Warehouse operators lose hours when a picker walks back to the truck after every case. They need a low-level order picker truck that follows its picker along the rack by itself and can also be ridden standing. The operator runs a mixed fleet with its own fitters and pays for every repair. Parts that get knocked or worn must therefore come off singly with hand tools. Floors are smooth, dry and indoors, with joints and short dock ramps.

The truck enters EN 13698 pallets, 800 × 1,200 mm, from the narrow end. The openings are 100 mm high and 227.5 mm wide, one on each side of a 145 mm centre block. ISO 3691-4 and EN 1175 apply.

We expect to sell 500 a year at a middle price. The maker is a truck builder that cuts, forms, machines, welds, coats and assembles. It has suppliers for castings, forgings, extrusions, plastics, rubber, hydraulics and electrical drives.

| Need | Target |
|---|---|
| Payload, two pallets in line | 2,500 kg, centre 1,200 mm from the load face |
| Pallet off the floor, laden | at least 100 mm, within 3 s |
| Speed | 12 km/h ridden empty, 9 laden, 7.2 driverless |
| Ramp, laden, short | 6% |
| Truck ahead of the load | at most 1,650 mm long |
| Width / height overall | at most 920 / 2,500 mm |
| Way through for the picker | at least 350 mm |
| Step height | at most 150 mm |
| Mass with battery | at most 1,400 kg |
| Supply | 24 V, full recharge within 2 h |

**Design reasoning**

**Load cases**

The payload weighs 24.5 kN. If I carried it on cantilevered forks, a 1,250 kg truck would need its own centre of mass 24.5 × 1.2 / 12.3 = 2.4 m behind the tipping line. I have 1.65 m in all. So the forks get load wheels beyond the load's centre, and tip and heel must rise together.

Laden, with a rider, the truck weighs about 3,870 kg. Rolling at 1.5% takes 570 N, and a 6% ramp brings that to 2,850 N. On a 254 mm drive wheel these are 72 and 362 N m.

**Where the wheels stand**

A central drive wheel with a castor on each side would be symmetrical. The drive sweeps about 283 mm when it steers, and each 150 mm castor about 233. Together that is 749 of the 784 mm between the skirts, with four gaps still to find. I use one castor and put the drive wheel off centre, at 202 mm to the right. The castor stands 474 mm from it.

A rigid castor would take load off the drive wheel on an uneven floor, so the castor is sprung. Two parallel 70 mm links guide it, so the spring sees the wheel's load whichever way the wheel trails. The spring gives 340 N/mm × 13 mm = 4.4 kN with the truck level. I estimate 4.0 kN on the castor empty and 5.2 laden, so that corner moves only 1 to 2.4 mm.

From nose to forks come drive, battery, platform and a backrest tower. The battery is a slim upright block, 210 mm long, so the load face stands at 1,461 mm. The narrowest place for the picker, between hand wheel and cushion, is about 390 mm. Past the handles the straight way is about 370.

**Drive and steering**

A 3 kW motor stands upright on the steering axis and drives through an 18:1 gearbox. The wheel gets 180 N m rated and 520 peak. At 251 rpm it runs 12 km/h. The spring-applied brake gives 32 × 18 = 576 N m, more than the tyre can hold laden, at an estimated 8 kN and a friction of 0.5 (8 kN × 0.5 × 0.127 m = 510 N m). Grip therefore sets the stop: on the level about 1.05 m/s², or 1.9 m from 7.2 km/h. Down a 6% ramp 0.46 is left, or 4.3 m, so the scanner's field must also follow the slope, which it doesn't yet.

Turning the standing wheel scrubs a tyre 102 mm wide: 8 kN × 0.6 × 25 mm = 120 N m. A 400 W motor with 40:1 planetary gearing and a 5:1 spur pair gives 245 N m rated and 490 peak. The gearbox hangs in a bought ball ring of 262 mm.

The ring's seat and both motor bores must agree. Milling them in the welded chassis would put the whole frame on a machine. I mill them in a loose 20 mm plate instead, which six M12 screws hold over an opening in the drive plate. The same six screws release the drive for repair, once cowl, hood, motors and electronics are off.

**Raising both ends at once**

One cylinder in the tower lifts the fork heel. Two levers at the heel move a rod in each fork, and each rod swings a wheel arm down. The rod can push or pull. The forks stand 85 mm high when lowered, so they meet the pallet deck after 15 mm of lift. There the wheel acts at 150 mm and the crank at only 25. With about 12 kN on each arm, the rod carries 12 × 150 / 25 = 72 kN, and I size for 75.

A 60 × 30 × 5 hollow section fits under the blade, but over some 1,600 mm it buckles at about 72 kN. So the rods pull. The section then carries 102 MPa, and 147 where the stud's slot ends. That buckling strength remains for a floor step that pushes the rollers back. The rod head's two bushes see 75,000 / (25 × 50) = 60 MPa.

Two upper links, 450 mm above the levers, keep the heel upright. A tie bar makes both levers turn together, and threaded rod ends level the forks.

Lifting 2,500 kg and about 220 kg of fork frame needs 26.7 kN without friction. I allow 36 kN at the worst point, which is 152 bar on a 55 mm bore. The relief valve opens at 180. At 9 l/min the ram moves 63 mm/s, so 130 mm takes 2.1 s.

The blades are 6 mm steel folded to 172 × 61 mm, 520 over both with a gap of 176. That leaves 15 mm at each side of the pallet's centre block. Doublers of 8 mm stiffen the webs. Behind the arm pivot the roller window weakens the section. With 5.1 N/mm of load over the last 880 mm it carries about 105 MPa.

Each arm has two 85 mm rollers in a rocker, so that both touch at a floor joint.

**What gets hit, and what is only seen**

At 500 a year, press tools for steel make no sense. The frame is mostly S355 plate and hollow section, laser-cut or sawn, folded and welded. Pin holes that must line up are reamed after welding. Pins are 42CrMo4, induction-hardened and ground, mostly in composite bushes. Each has a puller thread and a lock, so a worn joint costs a pin and bushes, not a frame.

Below about 400 mm the nose is steel: 8 mm skirts, a 20 mm lip and screwed-on rubber pads. The safety scanner hangs head down behind a slot above that lip, 52 mm high in front. On an outside bracket it would be the first thing to strike a rack.

Above that, the rounded covers are injection-moulded ABS, mostly with 4 mm walls. Folded sheet would be cheaper to start but can't follow the rounded hood. The moulds are a real burden at this volume. I accept them because a spare cover then fits without trimming.

**Power, signals and hose**

Lead-acid would need most of a shift to recharge. A 205 Ah lithium battery on a 160 A socket needs 205 / 160 = 1.3 h at full current. It also rolls out to the left on a roller bed, after the door, the plug and two screws.

The electronics sit on an aluminium plate behind the hood, which cools the drives. A two-channel safety controller reads scanner, stop buttons, speed and steering angle. Two relays in series cut brake, contactors and valve. Steering is fed ahead of the main contactor, so the truck still steers while it stops.

Harness and pressure hose run through bushed holes under battery and platform and up behind the knee cover. The hose bends at 75 mm or more.

**Assembly and service**

1. Weld and ream the ram beam, then the tower, and weld both into the chassis. Coat.
2. Lower in the drive unit, add motors and castor, and set the castor's spring last.
3. Build the fork frame with lever, rods and arms. Pin it to the tower and cylinder, and level the forks.
4. Fit electronics, platform, nose and covers. Roll in the battery, then fit lid, cockpit and backrest.

With the forks raised and propped, a roller comes out after one M6 screw and its axle. It runs on two standard 6204 bearings.

**Check against the brief**

| Target | Verdict |
|---|---|
| 2,500 kg at 1,200 mm | to be tested: the highest stress worked here, 147 of 355 MPa, allows it once, but the pull rods' fatigue at slots and welds has to be worked out, and the welded heel needs a load and fatigue test |
| Pallet entry | met: 85 mm high, 520 over both forks, gap 176 |
| 100 mm off the floor in 3 s | height 115 less the forks' sag, which has to be worked out and may be 15 at most; time 2.1 s, to be tested |
| 12 / 9 / 7.2 km/h | 12 needs 251 × 18 = 4,518 rpm, which the motor's supplier must confirm; 9 laden to be tested; 7.2 is a controller limit |
| 6% ramp | torque met, 362 of 520 N m; grip and heating to be tested; the skids must be thinner for the crest |
| 1,650 mm ahead of the load | met, 1,461 |
| 920 wide, 2,500 high | met, 828 over the stop buttons and 2,254 over the hoop |
| 350 mm way through | met, about 370 past the handles |
| 150 mm step | met, 132 over the treads |
| 1,400 kg | met by estimate, 1,250; to be weighed |
| 24 V, 2 h recharge | 24 V met; 1.3 h at full current, to be tested with the taper |
| Knocked and worn parts off singly | missed for the lip, skirts and fork tips, which are welded; pads, nose panel, covers, rollers and pins come off with hand tools, though nose panel and hood only after the cowl, the liner after the handles and the lid after the column; the drive wheel's way out past the lip has to be worked out; the three welded ones must be screwed on, and the frame's strength worked out without their welds |
| Follows its picker, or is ridden standing | lasers, radio receiver, computer and platform are in; the following has to be programmed and tested |
| ISO 3691-4, EN 1175 | to be tested |
| Middle price | not costed; the cover moulds are the risk |

Weak spots that stay open:

- At 130 bar mean the pump delivers 1.95 kW of oil power. With the pump's losses its 2.2 kW motor is overloaded for two seconds per lift. Its supplier must allow that duty, or the motor must grow.
- A lock-screw hole in the lever cranks might see 330 MPa locally, by estimate, and the cranks hold up the load. So a 12 mm keeper plate on the lever's hub takes the pin's lock screw, and the cranks have no such hole. Their fatigue strength still has to be worked out.
- Lowered, the rod eyes clear the floor by only 17 mm, which limits ramp crests. A 6% crest takes up 2,717 × 0.06 / 4 = 41 mm midway between the axles, where the lowered blades have 24, so the truck's computer keeps the forks raised on ramps. These are entered in its map, and it lets the truck onto one only when the lift switch finds the forks up. Raised, the wheels stand 2,609 mm apart, and the crest takes 0.06 × 1,034 × 1,575 / 2,609 = 37 of the 40 mm under the tower's skids. Tyre give and wear can use up the other 3, so the skids must be thinner, and the gap then tried laden.
- The turning castor passes the skirt by about 3 mm. Welding tolerance can close that gap, so the castor must move inward.
- At half lift the forks swing 20 mm forward. The guard tube then keeps 26 mm from the tower, enough for a finger. The inner guard bars pass the shelf at about 19, and the uprights come within 8 of the heel wall. Both places need a guard or a proven lack of reach. I choose the guard: screens at the tower's sides and over the guard bars, whose clearance to the moving forks has to be worked out.

The model that follows doesn't have the screens, the screwed parts, the thinner skids, the moved castor and a scanner field that follows the slope yet. It can't be released before they are in and the fatigue strength of cranks and pull rods is worked out. Would your fitters accept undoing the cowl's two screws before they take off the nose panel or the hood?

design.py (build123d, millimetres) builds the pieces and their assembly, and ends with product, the parts list, where each made piece names the folder of its shop programs. Its other words: bodies: what moves as one, the first standing still; joins: how the copies of a body hold; joints: a tree, each at 0 in the pose drawn; stops: copies that meet at the end of a range; loops: pins that close a linkage; couples: gears, screws, belts and cables; rolls: how it runs on the floor; springs: their two ends; cables: drawn only; order: each copy with the way it comes from, and how far; show: about six seconds of the product at work; along: threaded on before the wire is fixed; carries: the load of its use; yearly: how many are made in a year; spec: the ratings, loads, sizes and flows of such a product; drives: what moves each axis; tools: tool points with their payload; unit: two parts of one bought reducer or screw. Part 1 of 6:

FILE: design.py
"""Autonomous stand-on order picker, 24 V, 2500 kg. x runs to the truck's left, y from the nose to the fork tips, z up."""

import functools
import math

from build123d import *


# ---------------------------------------------------------------- main sizes
HALF = 400  # half the width
STEP = 130  # top of the sills
FORK_FACE, FORK_LENGTH, LIFT = 1461, 2390, 130
DRIVE_X, DRIVE_Y, DRIVE_D, DRIVE_W = -202, 359, 254, 102
WHEELBASE, FRONT_TRACK, LOAD_TRACK = 2717, 474, 348
PLATE, LIGHT, HEAVY, LUG = 8, 6, 20, 12  # plate thicknesses
BEND_R = 10  # inside radius of plate bends
WALL, DRAFT = 4, 1  # mouldings
INSIDE_R, SHUT_OFF = WALL / 2, 4  # their inside corners, and the lean of an edge along which the mould's halves shut
EDGE_BREAK, EDGE_ROUND = 0.2, 0.5  # on cut edges that a hand meets
SLOPE = math.tan(math.radians(DRAFT))
CLEAR = {3: 3.4, 4: 4.5, 5: 5.5, 6: 6.6, 8: 9, 10: 11, 12: 13.5}  # ISO 273 clearance holes
PITCH = {3: 0.5, 4: 0.7, 5: 0.8, 6: 1, 8: 1.25, 10: 1.5, 12: 1.75, 30: 1.5}  # M30 is a fine thread
PLAY = 0.05  # comes off every pin and spigot
WASHER = 1.6  # ISO 7089, M6 and M8

# ---------------------------------------------------------------- nose
CORNER_R, CORNER_Y, SPLAY = 190, 231, 18  # the skirt's corner in plan, and the slant of its front
RAKE, RAKE_Y, RAKE_Z = 19, 43, 398  # the skirt's top edge and the cowl's creases rise rearward at this angle
LIP_Z, LIP_FRONT, LIP_BACK, SLOT_END = 36, 4, 200, 249
SLOT_TOP = [(0, 108), (SLOT_END, 92)]  # scanner slot
SKIRT_FOOT = [(428, LIP_Z), (450, 60)]
SKIRT_HOLES, SKIRT_HOLE_D = [(417, 295), (415, 144)], 20
SKIRT_EYE, SKIRT_GROOVE = (456, 160, 66, 26), (434, 241, 136, 24)  # lashing eye and recess: y, z, length, width
PANEL_Y, PANEL_Z, PANEL_HALF, PANEL_BACK = 30, 108, (218, 236), 112
PANEL_SCREWS = [(0, 90), (190, 90), (-190, 90)]  # under the cowl
PAD_X, PAD_SEAT = 144, 10  # screws of the pads, and the rubber left under their heads
CENTRE_PAD, STRIP_PAD = (206, 122, 24, 175), (214, 56, 16, 308)  # half width, height, thickness, height of the middle
PAD_ROWS = (-24, 24)
CORNER_PAD_AT, CORNER_PAD_TURN = (262, 27), 23  # its inner screws on the face, and the face's slant
CORNER_PAD = (-32, 94, 150)  # along the face: inner end, crease, outer end
CORNER_PAD_SCREWS = [(u, v) for u in (0, 78) for v in PAD_ROWS]
CHANNEL, SEAT_T = 38, 3  # height of the channel between skirt and cowl, and the strip behind it
COWL_END, TONGUE_HALF, COWL_SCREW = 321, 232, (132, 427)
COWL_LEG = 298  # where each wing's leg begins; its front edge leans with the mould's pull
BUFFER_Y, BUFFER_H, BUFFER_T = 222, 12, 5  # rubber strip between each wing and its steel seat
# Height over the raked plane, y in the middle, x and y of the crease, half width, y where the side begins, slant of the wing.
COWL_ROWS = [(-13, 50, 258, 50, 400, 236, 18), (CHANNEL, 50, 258, 50, 399.5, 236, 18), (114, 56, 265, 68, 398.6, 250, 20), (175, 70, 274, 88, 397.9, 268, 24), (187, 170, 258, 203, 350, 310, 20)]
COWL_MOUTH = [(0, 187), (251, 216), (276, 206), (310, 203), (392.5, 308)]  # the cowl's edge round the hood

# ---------------------------------------------------------------- hood and tracking head
HOOD_FOOT, HOOD_FRONT, HOOD_LEAN, HOOD_CROWN, HOOD_BACK = 610, 186, 9, 1180, 503
SADDLE_Z, SADDLE_R, SADDLE_HALF, HOOD_TOP = 985, 40, 310, 1078
# The cheeks: z, inner x, foremost x, outer x, foremost y, y where the side begins.
CHEEK_ROWS = [(HOOD_FOOT, 255, 305, 391.5, 208, 318), (720, 262, 311, 389.7, 225, 329), (830, 271, 317, 387.9, 243, 342), (920, 281, 324, 386.3, 259, 357), (985, 296, 331, 383.5, 277, 376), (1030, 305, 335, 374, 303, 396), (1060, 311, 334, 356, 340, 420), (HOOD_TOP, 316, 330, 343, 385, 442)]
HOOD_SCREWS, HOOD_LEDGE = [(240, 470), (-240, 470)], 972  # the lower edge of its sides behind the side panels
BADGE = [(0, 776), (115, 776, 10), (138, 818, 10), (254, 844, 14), (271, 950, 8)]
BADGE_T, TAPE = 2.5, 0.05
PLINTH_H, PLINTH_RIM, HOOD_RIB, HOOD_FACE_T = 1.2, 7, (118, 114), 3  # the badge's plinth, the broad rib from it down to the cowl (half widths at foot and top), and the wall beside them
HEAD_BACK, BOSS_Y, BOSS = 425, 290, [(291, 989, 22), (308, 1143, 16)]
NAME_PLATE, NAME_T = [(277, 1004, 12), (293, 1131, 8)], 3
NAME_SCREWS = [(250, 1108), (-250, 1108), (246, 1030), (-246, 1030)]
DISH_D, DISH_FLOOR, DISH_DEEP = 34, 21, 5  # the screws' sunk seats
POST_SPIGOT, SPIGOT_HOLE = 12, 12.5  # the posts reach through housing and plate, so that the screws bear on steel
BROW_FRONT, BROW_CORNER = 306, [(345, 318), (393, 352)]
BROW_ROWS = [(1083, 8), (1126, 6), (1131, 0), (1160, 2), (1176, 14)]  # z, set-back
NECK_HALF, NECK_Y, CAP_Z = 270, 330, 1232
TRACKER_X, TRACKER_Y, TRACKER_D, TRACKER_Z, TRACKER_H = 344, 374, 64, 1104, 66
BAND_H, BAND_HALF, BAND_FRONT, CAP_T = 24, 392, 300, 5
CAP_SCREWS = [(x, y) for x in (-210, 210) for y in (366, 394)]
CARRIER_HALF, CARRIER_SCREWS = 195, [(x, 478) for x in (-160, -60, 60, 160)]

# ---------------------------------------------------------------- chassis
FLOOR_Z, FLOOR_T, SILL, SILL_WALL = 60, 10, 70, 6
BAY_FRONT, BAY_BACK, BULKHEAD_T = 515, 745, 10  # the battery bay between its bulkheads
BULKHEAD_Y = BAY_FRONT - BULKHEAD_T
INSIDE = HALF - PLATE
SIDE_PANEL = [(323, 671), (342, 807), (372, 993, 38), (BAY_FRONT, 993, 8)]
FILLER_SEAM = [(SIDE_PANEL[0][0], 385), (BAY_FRONT, 333)]  # lower edge of the plate between side panel and skirt
VENT_Y, VENT_Z, VENT_PITCH, VENT_COUNT, VENT_SLOT, VENT_TILT = 466, 618, 13, 8, (66, 6), 20
PANEL_PLUG = (430, 546)  # y, z
DECK_Z = 355  # underside of the drive plate
DECK_TOP = DECK_Z + HEAVY
TOP_PLATE = (280, 400)  # half width and front edge of the plate under the saddle
DOOR_T, DOOR_Z, DOOR_GAP, DOOR_LOCK_Z, DOOR_BAR_X, CUP_FLOOR = 2.5, (144, 973), 3, 947, 376, 8
BAY_MIDDLE = (BAY_FRONT + BAY_BACK) / 2
BATTERY = (786, 210, 784)
BATTERY_Z, BATTERY_ROOM = 142, 8  # its underside, and the room over it
BATTERY_TOP = BATTERY_Z + BATTERY[2]
GUIDE, GUIDE_Z, GUIDE_LEAD = (720, 30), (200, 780), 60  # bars on the bulkheads leave the battery 2 of play: length and height, their levels, the slant of their ends
BED_X, BED_ROLLER, BED_AXLE = (-300, -200, -100, 100, 200, 300), (50, 170), 12  # roller bed for the change from the side
BED_Z, RAIL_T, RAIL_INSIDE = BATTERY_Z - BED_ROLLER[0] / 2, 10, BED_ROLLER[1] / 2 + 2
BATTERY_SCREWS, BATTERY_SLOT, BATTERY_LUG = [(200, 860), (-200, 860)], (22, 13), (250, 50)  # the lug's half length and height
CHARGE_AT, CHARGE_D, CHARGE_SCREWS = (200, 964), 36, [(-27, 0), (27, 0)]  # charging socket
LID_ROWS = [(997, 398, 0), (1025, 396, 0.6), (1071, 352, 5), (HOOD_TOP, 336, 14)]  # z, half width, set-back of the ends
LID_Y = (506, 755)
DUCTS, DUCT_Y, DUCT_Z, DUCT_D, RISER_Z = (0, 55), 440, 96, 36, 372  # ways for hose and harness under battery and platform
RISER_Y, SHELF_WAY_Y, HEAD_WAY_Y, HEAD_WAY_Z = 1226, 1300, 465, 1040
RISER_WAY, RISER_WAY_Z, HOSE_R = (80, 32), RISER_Z - 17, 75  # the hose's least bend radius is that of EN 857
DUCT_SPAN = (DUCTS[0] - 25, DUCTS[1] + 25)  # rails and platform are notched over hose and harness
POWER_WAY = (-60, 950, 110, 36)  # battery cables through the bulkhead
PLATFORM, PLATFORM_Y = (640, 440), 982
PLATFORM_FEET = [(x, PLATFORM_Y + y) for x in (-260, 260) for y in (-165, 165)]
MOUNT_H, MAT_T, MAT_R = 40, 10, 8
PLATFORM_SINK, PLATFORM_STOP, PLATFORM_NOTCH = 7, (300, 380), 28  # travel down to the stops, their x and length
STRIKER, STRIKER_GAP = 12, 1.5  # the presence switch closes at 2.5 of sink: 1.1 is the platform's own weight, the rest 25 kg
TREAD, TREAD_AT = (50, 362, 2), (362, 969)

# ---------------------------------------------------------------- tower
TOWER_Y, TOWER_BACK, SHELF_Z, SHELF_BACK = 1245, 1400, 930, 1382  # at half lift the forks swing 20 forward and leave 25 for a finger, ISO 13854
TOWER_WINDOW = (380, 310, 615)  # to the linkage's pins, behind the covers: width, height, z
POST_PLUGS, POST_PLUG_D = [(1376, 88), (1325, 947)], 8
POST_X, POST_R, POST_TOP, POST_STEP = 335, 24, (938, 1024), (1277, 185)
KNEE_Y, KNEE_T = 1160, 50
WEB_TOP, SILL_END_T = 600, 12  # the web that closes each post to a box, and the plate that closes each sill
WALL_Y = TOWER_Y - LIGHT
CORE_HALF, CORE_Y, CORE_TOP = 252, 1275, 1324
CREST, CREST_Y, CREST_SCREWS = (380, 45), 1352, [(-165, 0), (165, 0)]
LINER_HALF, LINER_Y, LINER_Z, BACK_HALF, BACK_TOP = 348, 1222, (607, 935), 250, 1228
KNEE_COVER_Y, KNEE_COVER_Z = 1202, (134, 605)
HEEL_ROOM, HEEL_STEP_Z = 8, (278, 298)  # the cover's foot is set back
KNEE_SCREWS, LINER_SCREWS = [(s * 298, z) for s in (1, -1) for z in (258, 545)], [(312, 821), (-312, 821)]
COVER_HOLE = 7.8  # round their M6 screws: over 660 the mouldings stray by 1.4 from the wall's threads
CUSHION, CUSHION_T = [(198, 665, 25), (208, 1232, 50)], 38
CUSHION_PANEL, SEAM_W, SEAM_DEEP = [(108, 700, 20), (108, 1108, 45)], 6, 2.5
CUSHION_SEAMS = [[(52, 1108), (135, 1200), (0, 1200)], [(108, 1056), (186, 1106)]]
GRIP_X, GRIP_Y, GRIP_Z, GRIP_D, GRIP_BOSS, GRIP_R = 228, 1182, (890, 1195), 30, 38, 50  # a gloved hand has 48 behind the handle
GRIP_CORE, GRIP_EYE, GRIP_POST_D, GRIP_COLLAR = (18, 10), 26, 20, 30  # the steel in the foam, and the posts that carry it
GRIP_PATH = [(GRIP_X, GRIP_Z[1]), (285, GRIP_Z[1]), (328, 1120), (328, 980), (280, GRIP_Z[0]), (GRIP_X, GRIP_Z[0])]
POD_X, POD_FACE, POD_TOP, POD_RECESS, POD_PLATE_T = 298, 392, 1235, 12, 4
POD_SCREW_X, POD_BAND_H, POD_WAY_Z = 335, 20, 1040
POD_FRONT_SCREW = (335, 1200)
STOP_AT, MODE_KEY, KEYS_AT = (1329, 1040), (1323, 1178), (1344, 1122)
KEYS = [(KEYS_AT[0] + y, KEYS_AT[1] + z) for y, z in ((0, 24), (-22, 0), (22, 0), (0, -24))]
LID_STOP, LID_KEY, HATCH, HATCH_T = (-300, 700), (-300, 575), (120, 130), 3  # stop button, key switch, and the hatch over the battery plug
SKID, SKID_AT, SKID_SCREWS = (48, 92, 20), (369, 1347), (-26, 26)
HOOP_D, HOOP_WALL, HOOP_R, HOOP_LEAD_D = 28, 2, 70, 9
HOOP = [(273, 1372, 1100), (273, 1372, 1440), (369, 1315, 1690), (369, 1315, 2112), (250, 1315, 2240)]
SOCKET_D, SOCKET_Z, SOCKET_SCREWS = 42, (1085, 1215), (40, 105)
AERIAL_BAR, AERIAL_X, AERIAL_SCREWS = (300, 36, 3), 108, (-60, 60)

# ---------------------------------------------------------------- cockpit
WHEEL_AT, WHEEL_TILT, WHEEL_R, RIM_D, WHEEL_TURN = (0, 665, 1305), 42, 152, 32, 60
SPOKE_T, SPOKES, COLLAR_ARC = 5, (-45, -135, 90), 24
HUB_R, HUB_DEPTH, BOWL_TAPER, DOME_H, DOME_TAPER, HUB_SCREW_R = 100, 60, 14, 20, 6, 66
SENDER_H, SENDER_D, SENDER_SCREWS = 72, 76, [(x, y) for x in (-46, 46) for y in (-20, 20)]
COLUMN, COLUMN_FOOT = (70, 50, 4), (150, 130)
COLUMN_WAY, LID_GATE_X = (56, 30), 20  # the foot's opening passes the leads and clears the lid's gate
ROCKER_SCREWS, LEAD_R = (108, 120), 45

# ---------------------------------------------------------------- drive unit
MODULE, RING_TEETH, PINION_TEETH, GEAR_W, BACKLASH = 3, 90, 18, 22, 0.2
STEER_REACH = MODULE * (RING_TEETH + PINION_TEETH) / 2
SENSOR_ANGLE, STEER_RANGE = -60, 90
SLEW_D, SLEW_RACE, SLEW_BORE, SLEW_H, SLEW_DROP = 262, 200, 130, 28, 5
SLEW_OUTER_R, SLEW_INNER_R, MOTOR_SCREW_R, STEER_SCREW_R = 119, 82, 92, 46
# Gearbox, ball ring and both motors sit on one milled plate, which is bolted over an opening in the welded drive plate.
MOUNT_PLATE = [(-384, 500, 10), (-384, 215, 10), (-340, 178, 10), (-85, 178, 10), (22, 285, 10), (22, 412, 10), (-30, 412, 10), (-30, 500, 10)]
MOUNT_SCREWS, DRIVE_WAY, PINION_WAY = [(-364, 475), (-368, 359), (-340, 215), (-190, 194), (-5, 290), (-55, 475)], 290, 68
MOUNT_TOP, TOOLING_HOLES = DECK_TOP + HEAVY, [(-368, 290), (-368, 425), (-100, 480)]  # three holes hold the loose plate on the mill
SLEW_SEAT, PILOT_D, MOTOR_SEAT = (266, 2), 204, (208, 1)  # milled seats: diameter and depth
SLEW_Z, MOTOR_Z = DECK_TOP + SLEW_SEAT[1] - SLEW_H, MOUNT_TOP - MOTOR_SEAT[1]
GEAR_Z = SLEW_Z - SLEW_DROP - GEAR_W
MOTOR_D, MOTOR_H, MOTOR_FLANGE, MOTOR_SPIGOT, MOTOR_SHAFT = 164, 255, 14, 110, 24
BRAKE_D, BRAKE_H, BRAKE_SCREW_R = 150, 57, 66
LAY_X, HELICAL, BEVEL = 75, 3, 6  # lay shaft's offset, and the ratios of the two stages
RING_SCREWS = [55 + 50 * k for k in range(6)]  # angles; they pass the lay shaft's wheel
STUD_R, WEB_X = 52, (-44, -32)  # the drive wheel's five studs, and its web along the axle
STEER_GEARING, STEER_SPIGOT, PINION_BORE, SENSOR_BORE = 40, 62, 20, 10
KEYWAY, SENSOR_KEYWAY = (6.05, 12.8), (3.05, 6.4)  # DIN 6885, D10: width, and depth from the axis
CASTOR_X, CASTOR_Y, CASTOR_D, CASTOR_W, CASTOR_H, TRAIL = DRIVE_X + FRONT_TRACK, 345, 150, 50, 195, 40
CASTOR_HOLES = [(x, y) for x in (-52.5, 52.5) for y in (-40, 40)]  # plate castor, holes 105 x 80
# Two parallel links guide the castor, so its spring bears the wheel's load whichever way the wheel trails.
CASTOR_PIN_Y, CASTOR_PIN_Z, CASTOR_LINK, CASTOR_INSIDE = 460, (240, 315), 70, 78  # the bracket's pins, the links' length, and half the width between the walls
CASTOR_EYE, CASTOR_TIE, CASTOR_SWING = 20, 30, (-4, 8)  # half the links' height, their tie's diameter, and their angles at full droop and bump
CASTOR_DROOP, CASTOR_BUMP = (CASTOR_LINK * math.sin(math.radians(abs(angle))) for angle in CASTOR_SWING)
CASTOR_LINK_X, CASTOR_TOE = CASTOR_INSIDE - HEAVY - 0.5, 270  # the links' inner faces, and the height of the stop that ends the droop
CASTOR_T, CASTOR_BEND, BRACKET_SCREWS = 10, 16, [(x, z) for x in (-35, 35) for z in CASTOR_PIN_Z]
CASTOR_SPRING = dict(wire=14, outer=80, active_coils=4, free_length=133, fitted_length=120)  # 340 N/mm: 4.4 kN with the truck level; the castor bears 4.0 empty and 5.2 laden
SPRING_AT, SPRING_TOP = (CASTOR_X, 278), CASTOR_H + CASTOR_T + CASTOR_SPRING["fitted_length"]
SPRING_CAP, JACK_SOCKET, JACK_LENGTH = 12, 10, 70  # an M12 screw before the power pack sets the spring; it goes 16 further in, and 18 back it lets the spring go slack
PACK_AT, PACK_FEET = (255, 400), [(x, y) for x in (-62, 62) for y in (-62, 62)]
HORN_AT, SWITCH_AT, PLUG_AT = (130, 215), (-40, PLATFORM_Y), (-200, 620)

# ---------------------------------------------------------------- scanner
SCANNER_Y, SCANNER_Z, SCANNER_TOP, CRADLE_T, GUSSET_X = 104, 60, 219, 4, 75
SCANNER_SCREWS = [(x, SCANNER_Y + y) for x in (-35, 35) for y in (-30, 30)]
CRADLE_PIVOT, LEVEL_Y = (85, 188), 170
LEVEL_SPRING = dict(wire=2, outer=15, active_coils=8, free_length=48, fitted_length=40)

# ---------------------------------------------------------------- forks, drawn lowered
FORK_TOP, FORK_DEPTH, FORK_W, FORK_R = 85, 61, 172, 8  # enters EN 13698 pallets, openings 100 high
FORK_X, FORK_BOTTOM, FORK_TIP = LOAD_TRACK / 2, FORK_TOP - FORK_DEPTH, FORK_FACE + FORK_LENGTH
TIP_LENGTH, TIP_R, TIP_DEPTH = 220, 54, 26
HEEL_T = 10
HEEL_Y = FORK_FACE - HEEL_T
HEEL_TOP = [(379, 750), (215, 715), (200, 675), (0, 645)]
GUARD_D, GUARD_WALL, GUARD_TOP, GUARD_R, GUARD_BARS = 20, 2, 1400, 110, (-232, -75, 75, 232)
GUARD_EYES, GUARD_EYE = (-270, -130, 130, 270), (26, 13, 4, 10)  # length, radius, thickness, hole
GUARD_X, GUARD_Y = HEEL_TOP[0][0] + GUARD_D / 2, FORK_FACE - HEEL_T / 2
ROLLER_D, ROLLER_W, ROLLER_CORE, TANDEM = 85, 80, 70, 92
AXLE_Y = DRIVE_Y + WHEELBASE
WINDOW, BOSS_D = (114, 215), 36  # the rollers' window, and the holes for the pivot bosses

# ---------------------------------------------------------------- lift linkage, drawn lowered
# Taking up a pallet of 2500 kg, each pull rod carries 75 kN, 60 MPa on its bushes. With their friction the cylinder gives 36 kN at most, at 152 bar.
ARM_REACH, ARM_PIVOT_Z, ARM_CRANK, EYE_D = 152, 59, (41, -21), 36  # lowered, the arms clear the floor by 20
ROD_EYE_D, ROD_EYE_OFFSET = 42, 2  # the eye's bar stands so far before its pin: its wall is thickest at the tongue's weld, and clears the roller
ARM_PIVOT = (AXLE_Y - ARM_REACH, ARM_PIVOT_Z)
ARM_AXLE = (ARM_REACH, ROLLER_D / 2 - ARM_PIVOT_Z)
ROCKER_X, ARM_CHEEK_X, ARM_X, DOUBLER_X = 41, 45, 55, 72  # inner faces, from the middle of a fork
ROCKER_T, ROCKER_R, ARM_T, ARM_TIE = 10, 21, 15, (21, 40, 10)  # the tie's start behind the pivot, width and thickness
PIVOT_LUG_X, PIVOT_LUG_T, PIVOT_BRIDGE = 33, 10, (25, 40, 30)  # each leaf of an arm turns between a boss and a lug; the lugs' bridge: start before the pivot, width and height
BEARING_W = 14  # 6204
LEVER_AT, LEVER_ARM, LEVER_CRANK, LINK_RISE = (1302, 56), (95, LIFT / 2), (61, -6), 450
LEVER_D, LEVER_BORE, AXLE_D, SHAFT_BUSH = 70, 42, 40, (44, 40)
TIE_AT, TIE_D, TIE_X = (-23, 55), 40, 106  # a bar over the inner cheeks ties the two levers together: its place from their axle, diameter, and half its length
PIN_D, BUSH_D, BUSH_L, SHIM = 25, 28, 25, 1.8  # shims are picked on fitting, from 0.5 to 3, to suit the weldments
LINK_LUG_X, UPRIGHT_X, LINK_X, CHEEK_X = 168, (203, 234), 217, 250  # inner faces; every pin is borne on both sides
LINK_T, LINK_R, LUG_R, CRANK_R, CRANK_X = 15, 25, 26, 27, 28  # the cranks stand so far to each side of their rod
CRANK_END = 32  # and end so far behind its pin
ANCHOR = (LEVER_AT[0] + LEVER_ARM[0], LEVER_AT[1] + LEVER_ARM[1])  # the lever's pin in the chassis
RAM_FOOT, RAM_CLOSED, RAM_BORE, RAM_PISTON = (1372, 300), 295, 55, 28
RAM_LUG_X, BEAM, RAM_BAND = 16, 80, 15  # the lugs reach round the beam to the tower wall, in bands so wide
LIMIT_AT, LIMIT_REACH = (LINK_LUG_X + LUG / 2, 1345, LEVER_AT[1] + LINK_RISE + LUG_R + LIFT + 2), 14  # the lift switch looks down on the link lug
ROD_HEAD, ROD_THREAD = (115, 45, 50), 55  # the head's length behind its pin, height and width, and its thread's depth
ROD_BAR = (60, 30, 5)  # a hollow section: a step under the rollers pushes the rod, and it bears 70 kN before it buckles
TONGUE, TONGUE_NECK, TONGUE_LAP = (115, 80, 12), 62, 90  # passes under the arm's pivot: free length, width and thickness; width between the lugs; it lies so far in the bar's slots
ROD_STUD, ROD_D, ROD_LAP = (70, 80, 195), 30, 100  # stud: start behind the pin, thread, length; it lies so far in the bar's slot
PULLER, LOCK_DEPTH, PIN_GRIP = 10, {20: 12, PIN_D: 16, AXLE_D: 16}, 16  # depths of a pin's M8 puller thread and, by its diameter, M6 lock thread, and how far some pins stand out
SPACER_D, SINK_D = 12, 13.5  # sleeves under the lock screws of the arm pivots, and the countersink for M6, ISO 10642

# ---------------------------------------------------------------- controls
RACK_T, RACK = 10, [(-380, 700), (-310, 700), (-290, 718), (-115, 718), (-95, 700), (170, 700), (170, 800), (316, 800), (316, 742), (380, 742), (380, 968), (10, 968), (10, 926), (-130, 926), (-130, 968), (-380, 968)]
RACK_Y = BULKHEAD_Y - RACK_T
RACK_SCREWS = [(-360, 711), (150, 711), (-145, 858), (300, 818)]
UNITS = {  # x, z, width, height, depth
    "Inverter": (-270, 800, 200, 150, 55), "Steering drive": (-90, 765, 130, 90, 42), "Main contactor": (20, 765, 56, 100, 58), "Pump contactor": (88, 765, 56, 100, 58),
    "Fuse block": (146, 775, 36, 100, 30), "Branch fuses": (348, 798, 56, 100, 30),
    "Converter": (-314, 922, 120, 70, 38), "Safety controller": (-192, 922, 110, 90, 80), "Computer": (135, 895, 190, 120, 52), "Radio unit": (305, 895, 110, 90, 32)}
BOARD, BOARD_AT, BOARD_LIFT = (156, 100, 1.6), (-50, 872), 10
TERMINALS = {"supply": (-56, -41), "brake": (-34, -41), "main contactor": (-14, -41), "pump contactor": (6, -41), "valve": (26, -41), "horn": (46, -41),
             "converter": (-58, 41), "key": (-44, 41), "drives": (-30, 41), "stop loop": (-11, 41), "command": (13, 41), "head lamp": (36, 41), "pod lamps": (56, 41)}
BOARD_HOLES = [(x, y) for x in (-73, 73) for y in (-45, 45)]

LOW = (Align.CENTER, Align.CENTER, Align.MIN)
CUT = Mode.SUBTRACT


# ================================================================ planes and common features
def side(x):
    """The plane at x, with y and z as its own x and y."""
    return Plane.YZ.offset(x)


def across(y):
    """The plane at y, with x and z as its own x and y; it faces the nose."""
    return Plane.XZ.offset(-y)


def level(z):
    return Plane.XY.offset(z)


def sin(angle):
    return math.sin(math.radians(angle))


def cos(angle):
    return math.cos(math.radians(angle))


def tan(angle):
    return math.tan(math.radians(angle))


def circle_of(radius, count, start=0.0):
    return [(radius * cos(start + k * 360 / count), radius * sin(start + k * 360 / count)) for k in range(count)]


def both(half):
    """A symmetric outline from its half at +x; a point on the middle line is left out."""
    half = [p for p in half if p[0]]
    return [*half, *[(-x, *rest) for x, *rest in reversed(half)]]


def outline(points):
    """A face through the points; a third number rounds that corner."""
    face = Face(Wire.make_polygon([p[:2] for p in points]))
    for x, y, radius in (p for p in points if len(p) == 3):
        face = face.fillet_2d(radius, [face.vertices().sort_by_distance((x, y, 0))[0]])
    return face if face.normal_at().Z > 0 else -face


def shifted(points, by, closed=True):
    """The polygon moved to the left of its run (inward, if it runs anticlockwise), its radii with it."""
    out, count = [], len(points)
    for k, p in enumerate(points):
        here = Vector(p[:2])
        into = (here - Vector(points[k - 1][:2])).normalized() if closed or k else None
        away = (Vector(points[(k + 1) % count][:2]) - here).normalized() if closed or k < count - 1 else into
        into = away if into is None else into
        mean = (into + away) / (1 + into.dot(away))
        moved = (here.X - by * mean.Y, here.Y + by * mean.X)
        out.append((*moved, max(p[2] - math.copysign(1, into.cross(away).Z) * by, 0.5)) if len(p) == 3 else moved)
    return out


def folded(points, thick, radius=BEND_R):
    """The section of a folded sheet: the points run along one face, the metal lies to their left. A third number is that bend's inside radius."""
    face = [points[0]]
    for a, b, c in zip(points, points[1:], points[2:]):
        left = (b[0] - a[0]) * (c[1] - b[1]) > (b[1] - a[1]) * (c[0] - b[0])
        face.append((*b[:2], (b[2] if len(b) == 3 else radius) + thick * left))
    face.append(points[-1])
    return outline(face + shifted(face, thick, closed=False)[::-1])


def flowing(rows, count):
    """Rows at even steps on curves through the given ones that never overshoot them."""
    steps = [math.dist(a, b) for a, b in zip(rows, rows[1:])]
    rates = [[(v - u) / step for u, v in zip(a, b)] for a, b, step in zip(rows, rows[1:], steps)]
    slopes = [rates[0], *([2 * p * q / (p + q) if p * q > 0 else 0 for p, q in zip(a, b)] for a, b in zip(rates, rates[1:])), rates[-1]]
    out = []
    for n in range(count):
        run, k = n * sum(steps) / (count - 1), 0
        while k < len(steps) - 1 and run > steps[k]:
            run, k = run - steps[k], k + 1
        t, step = run / steps[k], steps[k]
        out.append([(1 + 2 * t) * (1 - t) ** 2 * a + t * (1 - t) ** 2 * step * p + t * t * (3 - 2 * t) * b + t * t * (t - 1) * step * q for a, b, p, q in zip(rows[k], rows[k + 1], slopes[k], slopes[k + 1])])
    return out


def hull(*discs):
    """A lever's outline round discs (x, y, radius), given anticlockwise."""
    touch = []
    for (ax, ay, ar), (bx, by, br) in zip(discs, discs[1:] + discs[:1]):
        angle = math.degrees(math.atan2(by - ay, bx - ax) - math.acos((ar - br) / math.hypot(bx - ax, by - ay)))
        touch.append((angle, (ax + ar * cos(angle), ay + ar * sin(angle)), (bx + br * cos(angle), by + br * sin(angle))))
    edges = []
    for (angle, start, end), (turned, onward, _), (x, y, r) in zip(touch, touch[1:] + touch[:1], discs[1:] + discs[:1]):
        middle = angle + (turned - angle) % 360 / 2
        edges += [Edge.make_line(start, end), Edge.make_three_point_arc(end, (x + r * cos(middle), y + r * sin(middle)), onward)]
    return Face(Wire(edges))


def holes(points, d):
    """In a sketch: round holes."""
    with Locations(*points):
        Circle(d / 2, mode=CUT)


def bore(at, along, d, depth):
    """In a part: a plain hole from a point."""
    add(Solid.make_cylinder(d / 2, depth, Plane(at, z_dir=along)), mode=CUT)


def tapped(at, along, d, depth):
    """In a part: a blind thread, with its core hole and the drill's point below it."""
    core, drilled = (d - PITCH[d]) / 2, depth + 3 * PITCH[d]
    section = outline([(0, 0), (d / 2, 0), (d / 2, depth), (core, depth), (core, drilled), (0, drilled + core * tan(31))])
    add(Plane(at, z_dir=along) * Solid.revolve(Plane.XZ * section, 360, Axis.Z), mode=CUT)


def spun(points, mode=Mode.ADD, at=Plane.XY):
    """In a part: a section of (radius, height) points revolved about the plane's normal."""
    add(at * Solid.revolve(Plane.XZ * outline(points), 360, Axis.Z), mode=mode)


def block(xs, ys, zs, mode=Mode.ADD):
    """In a part: a box between three pairs of limits."""
    add(Solid.make_box(*(abs(b - a) for a, b in (xs, ys, zs)), Plane((min(xs), min(ys), min(zs)))), mode=mode)


def drum(at, along, d, length, mode=Mode.ADD, draft=0):
    """In a part: a cylinder from a point; with draft it narrows along its length."""
    plane = Plane(at, z_dir=along)
    add(Solid.make_cone(d / 2, d / 2 - length * tan(draft), length, plane) if draft else Solid.make_cylinder(d / 2, length, plane), mode=mode)


def prism(plane, points, depth):
    return Solid.extrude(plane * outline(points), plane.z_dir * depth)


def creases(part, hollow):
    """The part's sharp edges, hollow or proud. A moulding's inside corners are the hollow ones of its body, and the proud ones of the room inside it."""
    meeting, found = {}, ShapeList()
    for face in part.faces():
        for edge in face.edges():
            meeting.setdefault(edge, []).append(face)
    for edge, faces in meeting.items():
        first, second = (face.normal_at(edge @ 0.5) for face in (faces[0], faces[-1]))
        if first.get_angle(second) > 25 and part.is_inside(edge @ 0.5 + (first - second).normalized() * 0.3) == hollow:
            found.append(edge)
    return found


def dressed(make, breaking=chamfer, size=EDGE_BREAK):
    """A sheet piece whose cut edges are broken at the bench, but for those of its round holes; .blank makes it as cut."""
    @functools.cache
    def finished():
        with BuildPart() as plate:
            add(make())
            breaking([edge for edge in creases(plate.part, False) if not edge.is_closed], size)
        return plate.part
    finished.blank = make
    return finished


def dressed_round(make):
    """The same, with the edges brushed round."""
    return dressed(make, fillet, EDGE_ROUND)


def raked(y, above=0):
    """The height of the skirt's top edge at y, or of a line so far above it."""
    return RAKE_Z + (y - RAKE_Y) * tan(RAKE) + above


UP, DOWN, FORE, AFT, LEFT, RIGHT = (0, 0, 1), (0, 0, -1), (0, -1, 0), (0, 1, 0), (1, 0, 0), (-1, 0, 0)
SIDES = (1, -1)


# ================================================================ nose
def nose_line(inset, start, end):
    """The skirt in plan, moved inward: its slanted front from x = start, the corner, and its side to y = end."""
    r, cx = CORNER_R - inset, HALF - CORNER_R
    on = lambda angle: (cx + r * sin(angle), CORNER_Y - r * cos(angle))
    x, y = on(SPLAY)
    return [Edge.make_line((start, y - (x - start) * tan(SPLAY)), (x, y)), Edge.make_three_point_arc((x, y), on(50), on(90)), Edge.make_line(on(90), (HALF - inset, end))]


def nose_plan(inset, start, end):
    """All that lies within the two skirts."""
    half = nose_line(inset, start, end)
    first, last = half[0].start_point(), half[-1].end_point()
    ends = [Edge.make_line(p, (-p.X, p.Y)) for p in (first, last)]
    return Face(Wire([*half, *(e.mirror(Plane.YZ) for e in half), *ends]))


def rolled_plate(plan, room, thick):
    """An upright plate that follows the plan, as far as it lies in the room; its edges stand square, and it ends on the side at +x."""
    faces = [f for edge in plan if (inside := Face.extrude(edge, (0, 0, HOOD_TOP)) & room) for f in inside.faces()]
    return Solid.thicken(Shell(faces), -thick if faces[-1].normal_at().X > 0 else thick)


def rolled(inset, thick, from_side, from_front):
    """A plate rolled round the nose's corner, between its outlines as seen from the side and from the front."""
    room = prism(side(0), from_side, 2 * HALF) & prism(across(2 * BAY_FRONT), from_front, 3 * BAY_FRONT)
    return rolled_plate(nose_line(inset, 150, 2 * BAY_FRONT - 1), room, thick)


CORNER_PAD_PLANE = Plane((*CORNER_PAD_AT, CENTRE_PAD[3]), x_dir=(cos(CORNER_PAD_TURN), sin(CORNER_PAD_TURN), 0), z_dir=(sin(CORNER_PAD_TURN), -cos(CORNER_PAD_TURN), 0))


@dressed_round
def make_skirt_left():
    lean = (PANEL_HALF[1] - PANEL_HALF[0]) / (DECK_TOP - PANEL_Z)
    edge = lambda z: PANEL_HALF[0] + 5 + lean * (z - PANEL_Z)
    with BuildPart() as skirt:
        add(rolled(0, PLATE, [*SLOT_TOP, (SLOT_END, LIP_Z), *SKIRT_FOOT, (BAY_FRONT, FLOOR_Z), *FILLER_SEAM[::-1], (FILLER_SEAM[0][0], raked(FILLER_SEAM[0][0])), (0, raked(0))], [(edge(0), 0), (2 * HALF, 0), (2 * HALF, 600), (edge(600), 600)]))
        with BuildSketch(side(INSIDE)):
            with Locations(SKIRT_EYE[:2]):
                SlotOverall(*SKIRT_EYE[2:], rotation=90)
            with Locations(SKIRT_GROOVE[:2]):
                SlotOverall(*SKIRT_GROOVE[2:])
            with Locations(*SKIRT_HOLES):
                Circle(SKIRT_HOLE_D / 2)
        extrude(amount=PLATE, mode=CUT)
        for u, v in CORNER_PAD_SCREWS:
            bore(CORNER_PAD_PLANE.from_local_coords((u, v, 0)), -CORNER_PAD_PLANE.z_dir, 8, 50)
    return skirt.part


def mirrored(piece):
    with BuildPart() as other:
        add(piece)
        mirror(about=Plane.YZ, mode=Mode.REPLACE)
    return other.part


def make_skirt_right():
    return mirrored(make_skirt_left())


def make_groove_floor():
    with BuildPart() as floor:
        with BuildSketch():
            SlotOverall(SKIRT_GROOVE[2] - 0.4, SKIRT_GROOVE[3] - 0.4)
        extrude(amount=SEAT_T)
    return floor.part


def raked_band(inset, thick, points):
    """A strip round the nose's left corner; the points are y and the height over the skirt's edge."""
    return rolled(inset, thick, [(y, raked(y, above)) for y, above in points], [(TONGUE_HALF + 10, 0), (2 * HALF, 0), (2 * HALF, 600), (TONGUE_HALF + 10, 600)])


@functools.cache
def make_cowl_seat_left():
    """Backs the channel, and rises behind the wing."""
    top = CHANNEL + BUFFER_H + 3
    with BuildPart() as seat:
        add(raked_band(PLATE, SEAT_T, [(0, -14), (COWL_END, -14), (COWL_END, top), (BUFFER_Y, top), (BUFFER_Y - 20, CHANNEL - 3), (0, CHANNEL - 3)]))
    return seat.part


def make_cowl_seat_right():
    return mirrored(make_cowl_seat_left())


def make_cowl_buffer():
    low, high = CHANNEL + 2, CHANNEL + 2 + BUFFER_H
    with BuildPart() as strip:
        add(raked_band(PLATE - BUFFER_T, BUFFER_T, [(BUFFER_Y + 2, low), (COWL_END - 4, low), (COWL_END - 4, high), (BUFFER_Y + 2, high)]))
    return strip.part


@dressed
def make_lip():
    corner = nose_line(0, 150, SLOT_END)[1]
    start = corner.start_point()
    with BuildPart() as lip:
        with BuildSketch():
            with BuildLine():
                ThreePointArc((-start.X, start.Y), (0, LIP_FRONT), start)
                for s in SIDES:
                    add(corner if s > 0 else corner.mirror(Plane.YZ))
                tail = [(HALF, CORNER_Y), (HALF, SLOT_END), (INSIDE, SLOT_END), (INSIDE, SLOT_END + 26), (INSIDE - 17, SLOT_END + 26), (INSIDE - 80, LIP_BACK)]
                Polyline(*both(tail))
            make_face()
        extrude(amount=HEAVY)
    return lip.part


@dressed
def make_side_panel():
    front = SIDE_PANEL[0][0]
    with BuildPart() as panel:
        with BuildSketch():
            add(outline([(front, raked(front, 1)), *SIDE_PANEL, (BAY_FRONT, raked(BAY_FRONT, 1))]))
            with Locations(*[(VENT_Y, VENT_Z + k * VENT_PITCH) for k in range(VENT_COUNT)]):
                SlotOverall(*VENT_SLOT, rotation=VENT_TILT, mode=CUT)
            holes([PANEL_PLUG], POST_PLUG_D)
        extrude(amount=PLATE)
    return panel.part


@dressed
def make_filler():
    (front, high), (back, low) = FILLER_SEAM
    with BuildPart() as filler:
        with BuildSketch():
            add(outline([(front + 1, high + 1), (back, low + 1), (back, raked(back)), (front + 1, raked(front + 1))]))
        extrude(amount=PLATE)
    return filler.part


NOSE_PAD_SCREWS = [(s * PAD_X, CENTRE_PAD[3] + v) for s in SIDES for v in PAD_ROWS] + [(s * PAD_X, STRIP_PAD[3]) for s in SIDES]


@dressed
def make_nose_panel():
    top = DECK_TOP + PLATE
    with BuildPart() as panel:
        with BuildSketch(side(0)):
            add(folded([(PANEL_BACK, top), (PANEL_Y, top), (PANEL_Y, PANEL_Z)], PLATE))
        extrude(amount=HALF, both=True)
        with BuildSketch(across(PANEL_BACK)):
            add(outline(both([(PANEL_HALF[0], PANEL_Z, 6), (PANEL_HALF[1] - 3, DECK_TOP - BEND_R - 10), (PANEL_HALF[1] - 3, top + 1)])))
        extrude(amount=PANEL_BACK, mode=Mode.INTERSECT)
        for x, z in NOSE_PAD_SCREWS:
            bore((x, PANEL_Y, z), AFT, 8, PLATE)
        for x, y in PANEL_SCREWS:
            bore((x, y, top), DOWN, CLEAR[10], PLATE)
    return panel.part


def pad_holes(points, seat):
    """In a part: sunk holes for M8 screws, whose heads bear at that height."""
    for x, y in points:
        drum((x, y, seat + 40), DOWN, 19, 40, CUT, draft=2)
        drum((x, y, seat), DOWN, CLEAR[8] + 0.6, 60, CUT, draft=0.6)


def nose_pad(size, screws, seat):
    half, height, thick, _ = size
    with BuildPart() as pad:
        sections = [(0, 0), (thick - 7, 1.5), (thick, 8)]
        loft([level(z) * outline(shifted(both([(half, -height / 2, 12), (half + 3, height / 2, 12)]), inset)) for z, inset in sections], ruled=True)
        pad_holes(screws, seat)
    return pad.part


def make_centre_pad():
    return nose_pad(CENTRE_PAD, [(s * PAD_X, v) for s in SIDES for v in PAD_ROWS], PAD_SEAT)


def make_strip_pad():
    return nose_pad(STRIP_PAD, [(s * PAD_X, 0) for s in SIDES], PAD_SEAT - 4)


def corner_pad_body():
    """The corner pad, filled out behind; its face is z = 0."""
    start, crease, end = CORNER_PAD
    half = CENTRE_PAD[1] / 2
    with BuildPart() as body:
        sections = [(0, start + 8, crease, half - 8), (-7, start + 1, crease + 7, half - 1.5), (-62, start - 1, end, half)]
        loft([level(z) * outline([(a, -h, 7), (b, -h, 7), (b, h, 7), (a, h, 7)]) for z, a, b, h in sections], ruled=True)
        pad_holes(CORNER_PAD_SCREWS, -PAD_SEAT)
    return body.part


def corner_pad_seat():
    """The nose, as it lies behind the pad."""
    return CORNER_PAD_PLANE.location.inverse() * Solid.extrude(nose_plan(0, 150, BAY_FRONT), (0, 0, DECK_Z))


def make_corner_pad():
    with BuildPart() as pad:
        add(corner_pad_body())
        add(corner_pad_seat(), mode=CUT)
    return pad.part


def cowl_section(above, front, crease_x, crease_y, half, side_y, slant):
    at = lambda x, y: Vector(x, y, raked(y, above))
    edges = [Edge.make_three_point_arc(at(-crease_x, crease_y), at(0, front), at(crease_x, crease_y)) if front < crease_y else Edge.make_line(at(-crease_x, crease_y), at(crease_x, crease_y))]
    wing = [(crease_x, crease_y), (half, crease_y + (half - crease_x) * tan(slant)), (half, side_y)]
    back = COWL_END + 30
    edges += [Edge.make_bezier(*(at(x, y) for x, y in wing), weights=[1, 0.81, 1]), Edge.make_line(at(half, side_y), at(half, back)), Edge.make_line(at(half, back), at(-half, back))]
    edges += [Edge.make_line(at(-half, back), at(-half, side_y)), Edge.make_bezier(*(at(-x, y) for x, y in wing[::-1]), weights=[1, 0.81, 1])]
    return Face(Wire(edges))


@functools.cache
def cowl_body(wall=0):
    """The cowl's outer body or, with a wall, the room inside it."""
    drops = (wall / 4, 0, 0, wall * 0.9, wall * 1.05)
    rows = [(above - drop, front + wall, x - wall / 4, y + wall, half - wall, side_y, slant) for drop, (above, front, x, y, half, side_y, slant) in zip(drops, COWL_ROWS)]
    with BuildPart() as body:
        loft([cowl_section(*row) for row in rows], ruled=True)
        if wall:
            fillet([edge for edge in creases(body.part, False) if (p := edge @ 0.5).Y < COWL_END and p.Z > raked(p.Y)], INSIDE_R)
    return body.part


def cowl_reliefs():
    """What is cut from the cowl's rim: behind its ends, under the wings, which end above the channel, and under the legs, which stand on the skirt."""
    under, deep = Plane((0, 0, raked(0, CHANNEL + 0.5)), x_dir=LEFT, z_dir=(0, -sin(RAKE), cos(RAKE))), 60
    leg, lean, top = COWL_LEG / cos(RAKE), deep / 2 * tan(SHUT_OFF), COWL_ROWS[-1][0]
    wings = [Solid.make_loft([(under.offset(z) * outline([(s * x, -100), (s * 2 * HALF, -100), (s * 2 * HALF, y), (s * x, y)])).outer_wire() for z, x, y in ((0, TONGUE_HALF + 4, leg - lean), (-deep, TONGUE_HALF - 14, leg + lean))]) for s in SIDES]
    foot = COWL_LEG - 20
    behind = [(foot, DECK_Z), (BAY_FRONT, DECK_Z), (BAY_FRONT, raked(BAY_FRONT, top + 1)), (COWL_END, raked(COWL_END, top + 1)), (COWL_END, raked(COWL_END)), (foot, raked(foot))]
    return [*wings, prism(side(-2 * HALF), behind, 4 * HALF)]


def cowl_shell():
    """The cowl as moulded."""
    middle, crease, flank, cheek, flat = COWL_MOUTH
    with BuildPart() as cowl:
        add(cowl_body())
        add(cowl_body(WALL), mode=CUT)
        with BuildSketch(level(DECK_Z)):  # the mouth round the hood
            with BuildLine():
                ThreePointArc((-crease[0], crease[1]), middle, crease)
                for s in SIDES:
                    ThreePointArc(*[(s * x, y) for x, y in (crease, flank, cheek)])
                    Bezier((s * cheek[0], cheek[1]), (s * flat[0], cheek[1]), (s * flat[0], flat[1]), weights=[1, 0.71, 1])
                Polyline(*both([flat, (flat[0], BAY_FRONT)]))
            make_face()
        extrude(amount=DECK_Z, mode=CUT)
        add(cowl_reliefs(), mode=CUT)
    return cowl.part


def make_cowl():
    with BuildPart() as cowl:
        add(cowl_shell())
        for s in SIDES:
            bore((s * COWL_SCREW[0], PANEL_Y, COWL_SCREW[1]), AFT, CLEAR[6], 40)
    return cowl.part


def make_cowl_bracket():
    y, z = COWL_ROWS[0][1] + WALL, DECK_TOP + PLATE
    with BuildPart() as bracket:
        with BuildSketch(side(0)):
            add(folded([(y, COWL_SCREW[1] + 12), (y, z), (y + 40, z)], LIGHT, 6))
        extrude(amount=15, both=True)
        bore((0, y, COWL_SCREW[1]), AFT, 6, LIGHT)
    return bracket.part


# ================================================================ hood
def hood_panel(wall, top=None):
    """The crowned, leaning middle of the hood, moved inward by the wall."""
    half, foot, top = SADDLE_HALF - wall, HOOD_FOOT - (wall > 0), top or SADDLE_Z - wall
    y, back = HOOD_FRONT + wall / cos(HOOD_LEAN), HOOD_BACK + 20 + wall
    sag = half**2 / (2 * HOOD_CROWN)
    with BuildPart() as panel:
        with BuildSketch(level(foot)):
            with BuildLine():
                ThreePointArc((-half, y + sag), (0, y), (half, y + sag))
                Polyline(*both([(half, y + sag), (half, back)]))
            make_face()
        extrude(amount=(top - foot) / cos(HOOD_LEAN), dir=(0, sin(HOOD_LEAN), cos(HOOD_LEAN)))
        fillet(panel.edges().group_by(Axis.Z)[-1].sort_by(Axis.Y)[0], SADDLE_R - wall)
        split(bisect_by=across(back))
    return panel.part


def cheek_section(z, inner, nose, outer, front, side_y, back):
    quarter = lambda a, b, c: Edge.make_bezier(a, b, c, weights=[1, 0.71, 1])
    corners = [(outer, side_y), (outer, back), (inner, back), (inner, front + 35)]
    edges = [quarter((inner, front + 35), (inner, front), (nose, front)), quarter((nose, front), (outer, front), (outer, side_y))]
    return level(z) * Face(Wire(edges + [Edge.make_line(a, b) for a, b in zip(corners, corners[1:])]))

@functools.cache
def hood_body(wall=0):
    """The hood's outer body or, with a wall, the room inside it."""
    drops = (0.25, 0, 0, 0.1, 0.2, 0.4, 0.65, 1)
    rows = [(z - wall * drop, inner + wall, nose, outer - wall * (1 - drop / 3), front + wall * (1 - drop / 3), side_y, HOOD_BACK + 10 + 4 * wall) for drop, (z, inner, nose, outer, front, side_y) in zip(drops, CHEEK_ROWS)]
    with BuildPart() as body:
        loft([cheek_section(*row) for row in flowing(rows, 22)])
        if wall:
            fillet([edge for edge in body.faces().sort_by(Axis.Z)[-1].edges() if (edge @ 0.5).Y < HOOD_BACK], INSIDE_R)
        mirror(about=Plane.YZ)
        add(hood_panel(min(wall, HOOD_FACE_T), SADDLE_Z - wall))
        if not wall:
            fillet([edge for edge in creases(body.part, True) if (edge @ 0.5).Y < HOOD_BACK], INSIDE_R)  # between cheeks and panel
            with BuildSketch(across(SADDLE_HALF)):
                add(outline(both([(HOOD_RIB[0], HOOD_FOOT), (HOOD_RIB[1], BADGE[0][1] + 10)])))
                add(outline(shifted(both(BADGE), -PLINTH_RIM)))
            add(extrude(amount=SADDLE_HALF, mode=Mode.PRIVATE) & hood_panel(-PLINTH_H))
    return body.part


def hood_relief():
    """The hood is open behind, and cut back under the side panels."""
    return prism(side(-2 * HALF), [(345, HOOD_FOOT - 5), (405, HOOD_LEDGE - 4, 20), (HOOD_BACK - 2, HOOD_LEDGE), (HOOD_BACK, HOOD_TOP + 5), (700, HOOD_TOP + 5), (700, HOOD_FOOT - 5)], 4 * HALF)


def make_hood():
    with BuildPart() as hood:
        add(hood_body())
        add(hood_body(WALL), mode=CUT)
        add(hood_relief(), mode=CUT)
        block((-CARRIER_HALF - 5, CARRIER_HALF + 5), (HEAD_BACK - 8, BAY_FRONT), (SADDLE_Z - 10, SADDLE_Z + 5), CUT)
        for x, y in HOOD_SCREWS:
            bore((x, y, SADDLE_Z + 1), DOWN, CLEAR[8], 10)
    return hood.part


def badge_body():
    """The badge, filled out behind."""
    with BuildPart() as body:
        loft([across(y) * outline(shifted(both(BADGE), (SADDLE_HALF - y) * SLOPE - 1.5)) for y in (HOOD_FRONT, SADDLE_HALF)])
        add(hood_panel(-PLINTH_H - TAPE - BADGE_T, HOOD_TOP), mode=Mode.INTERSECT)
    return body.part


def badge_seat():
    return hood_panel(-PLINTH_H - TAPE, HOOD_TOP)


def make_badge():
    with BuildPart() as badge:
        add(badge_body())
        add(badge_seat(), mode=CUT)
    return badge.part


# ================================================================ tracking head
def bow(front, corners, back, inset, flare=0.0):
    """A plan with a crowned front and cut corners, moved inward; with flare its ends widen rearward."""
    (ax, ay), (bx, by) = corners
    with BuildSketch() as plan:
        with BuildLine():
            first = (ax - inset / 3, ay + inset)
            ThreePointArc((-first[0], first[1]), (0, front + inset), first)
            Polyline(*both([first, (bx - inset, by + inset / 2), (bx - inset + flare * (back - by), back)]))
        make_face()
        fillet(plan.vertices().filter_by(lambda v: v.Y < back - 1), 42 - inset)
    return plan.face()


def dish(x, z, under):
    """A screw's seat in the name plate's face, or a surface that lies so far behind it."""
    return Solid.make_cone(DISH_D / 2 + under / 2, DISH_FLOOR / 2 + under / 2, DISH_DEEP, Plane((x, BOSS_Y + under, z), z_dir=AFT))


def dish_rims(part):
    """Mouth and floor of each dish."""
    return [edge for edge in part.edges().filter_by(GeomType.CIRCLE) if edge.is_closed and edge.radius > SPIGOT_HOLE / 2 + 1]


@functools.cache
def head_body(wall=0):
    """The head's outer body or, with a wall, the room inside it."""
    back, boss = HEAD_BACK + (wall > 0), both(BOSS)
    eased = lambda room: room.fillet(INSIDE_R, [edge for edge in creases(room, False) if (edge @ 0.5).Y < HEAD_BACK]) if wall else room
    with BuildPart() as body:
        sections = [(BOSS_Y + wall, 5 + wall / 2), (BOSS_Y + 5 + wall / 2, wall), (back, wall - (back - BOSS_Y) * SLOPE)]
        add(eased(loft([across(y) * outline(shifted(boss, inset)) for y, inset in sections], ruled=True, mode=Mode.PRIVATE)))
        tilts, lifts = (-DRAFT, -DRAFT, -DRAFT, DRAFT, DRAFT), (1, 0.4, 0.4, -0.4, -1)
        brow = lambda z, inset, tilt: Plane((0, BROW_FRONT, z), x_dir=LEFT, z_dir=(0, -sin(tilt), cos(tilt))) * Pos(0, -BROW_FRONT) * bow(BROW_FRONT, BROW_CORNER, back + 5, inset, 2 * SLOPE)
        add(eased(loft([brow(z + wall * lift, inset + wall, tilt) for (z, inset), tilt, lift in zip(BROW_ROWS, tilts, lifts)], ruled=True, mode=Mode.PRIVATE)))
        neck = [(NECK_HALF - 55, NECK_Y + 8), (NECK_HALF, NECK_Y + 48)]
        add(Solid.extrude(level(BROW_ROWS[3][0] - wall) * bow(NECK_Y, neck, back + 5, wall, tan(SHUT_OFF)), (0, 0, 80 - wall / 2)))
        split(bisect_by=across(back))
        recess = shifted(both(NAME_PLATE), -0.5 - wall)
        loft([across(y) * outline(shifted(recess, inset)) for y, inset in ((BOSS_Y - 1, -0.2), (BOSS_Y + NAME_T + wall, 0))], mode=CUT)
        add([dish(x, z, NAME_T + wall) for x, z in NAME_SCREWS], mode=CUT)
        if wall:  # round the recess
            fillet([edge for edge in creases(body.part, False) if (edge @ 0.5).Y < BOSS_Y + wall + 0.1], INSIDE_R / 2)
        else:  # the recess's floor, the neck's foot, and the seam between boss and brow
            fillet([edge for edge in creases(body.part, True) if not edge.is_closed and abs((edge @ 0.5).X) < BOSS[1][0] - 2], INSIDE_R)
            z, inset = BROW_ROWS[1]
            add(loft([brow(z - 4, inset + 1, -DRAFT), brow(z + 3, inset - 2.5, -DRAFT)], mode=Mode.PRIVATE).split(across(back)))  # eases the brow's step
        fillet(dish_rims(body), INSIDE_R)
    return body.part


def tracker_slots():
    """In the brow, for the tracking lasers; they widen toward the back."""
    r, reach = TRACKER_D / 2 + 1, HEAD_BACK + 40 - TRACKER_Y
    return [Solid.extrude(level(BROW_ROWS[3][0] + 7) * hull((s * TRACKER_X, TRACKER_Y, r), (s * TRACKER_X, TRACKER_Y + reach, r + reach * sin(SHUT_OFF - 1))), (0, 0, 20)) for s in SIDES]


def make_head_housing():
    with BuildPart() as housing:
        add(head_body())
        add(head_body(WALL), mode=CUT)
        with BuildSketch(side(0)):  # the neck is open under the light band
            add(outline([(BROW_FRONT, CAP_Z), (HEAD_BACK + 5, CAP_Z - 2.5), (HEAD_BACK + 5, CAP_Z + 30), (BROW_FRONT, CAP_Z + 30)]))
        extrude(amount=HALF, both=True, mode=CUT)
        add(tracker_slots(), mode=CUT)
        for x, z in NAME_SCREWS:
            drum((x, BOSS_Y + DISH_DEEP + NAME_T, z), AFT, SPIGOT_HOLE + 0.2, WALL, CUT, draft=DRAFT)
    return housing.part


def name_plate_body():
    """The name plate, with its dishes filled."""
    with BuildPart() as body:
        with BuildSketch(across(BOSS_Y + NAME_T)):
            add(outline(both(NAME_PLATE)))
        extrude(amount=NAME_T)
        fillet(body.edges().group_by(Axis.Y)[-1], NAME_T / 2)  # clears the recess's inside corner
        add([dish(x, z, NAME_T) for x, z in NAME_SCREWS])
        fillet(dish_rims(body), INSIDE_R)
    return body.part


def make_name_plate():
    with BuildPart() as plate:
        add(name_plate_body())
        for x, z in NAME_SCREWS:
            add(dish(x, z, 0), mode=CUT)
            bore((x, BOSS_Y, z), AFT, SPIGOT_HOLE, DISH_DEEP + NAME_T)
        fillet(creases(plate.part, True), INSIDE_R)
    return plate.part
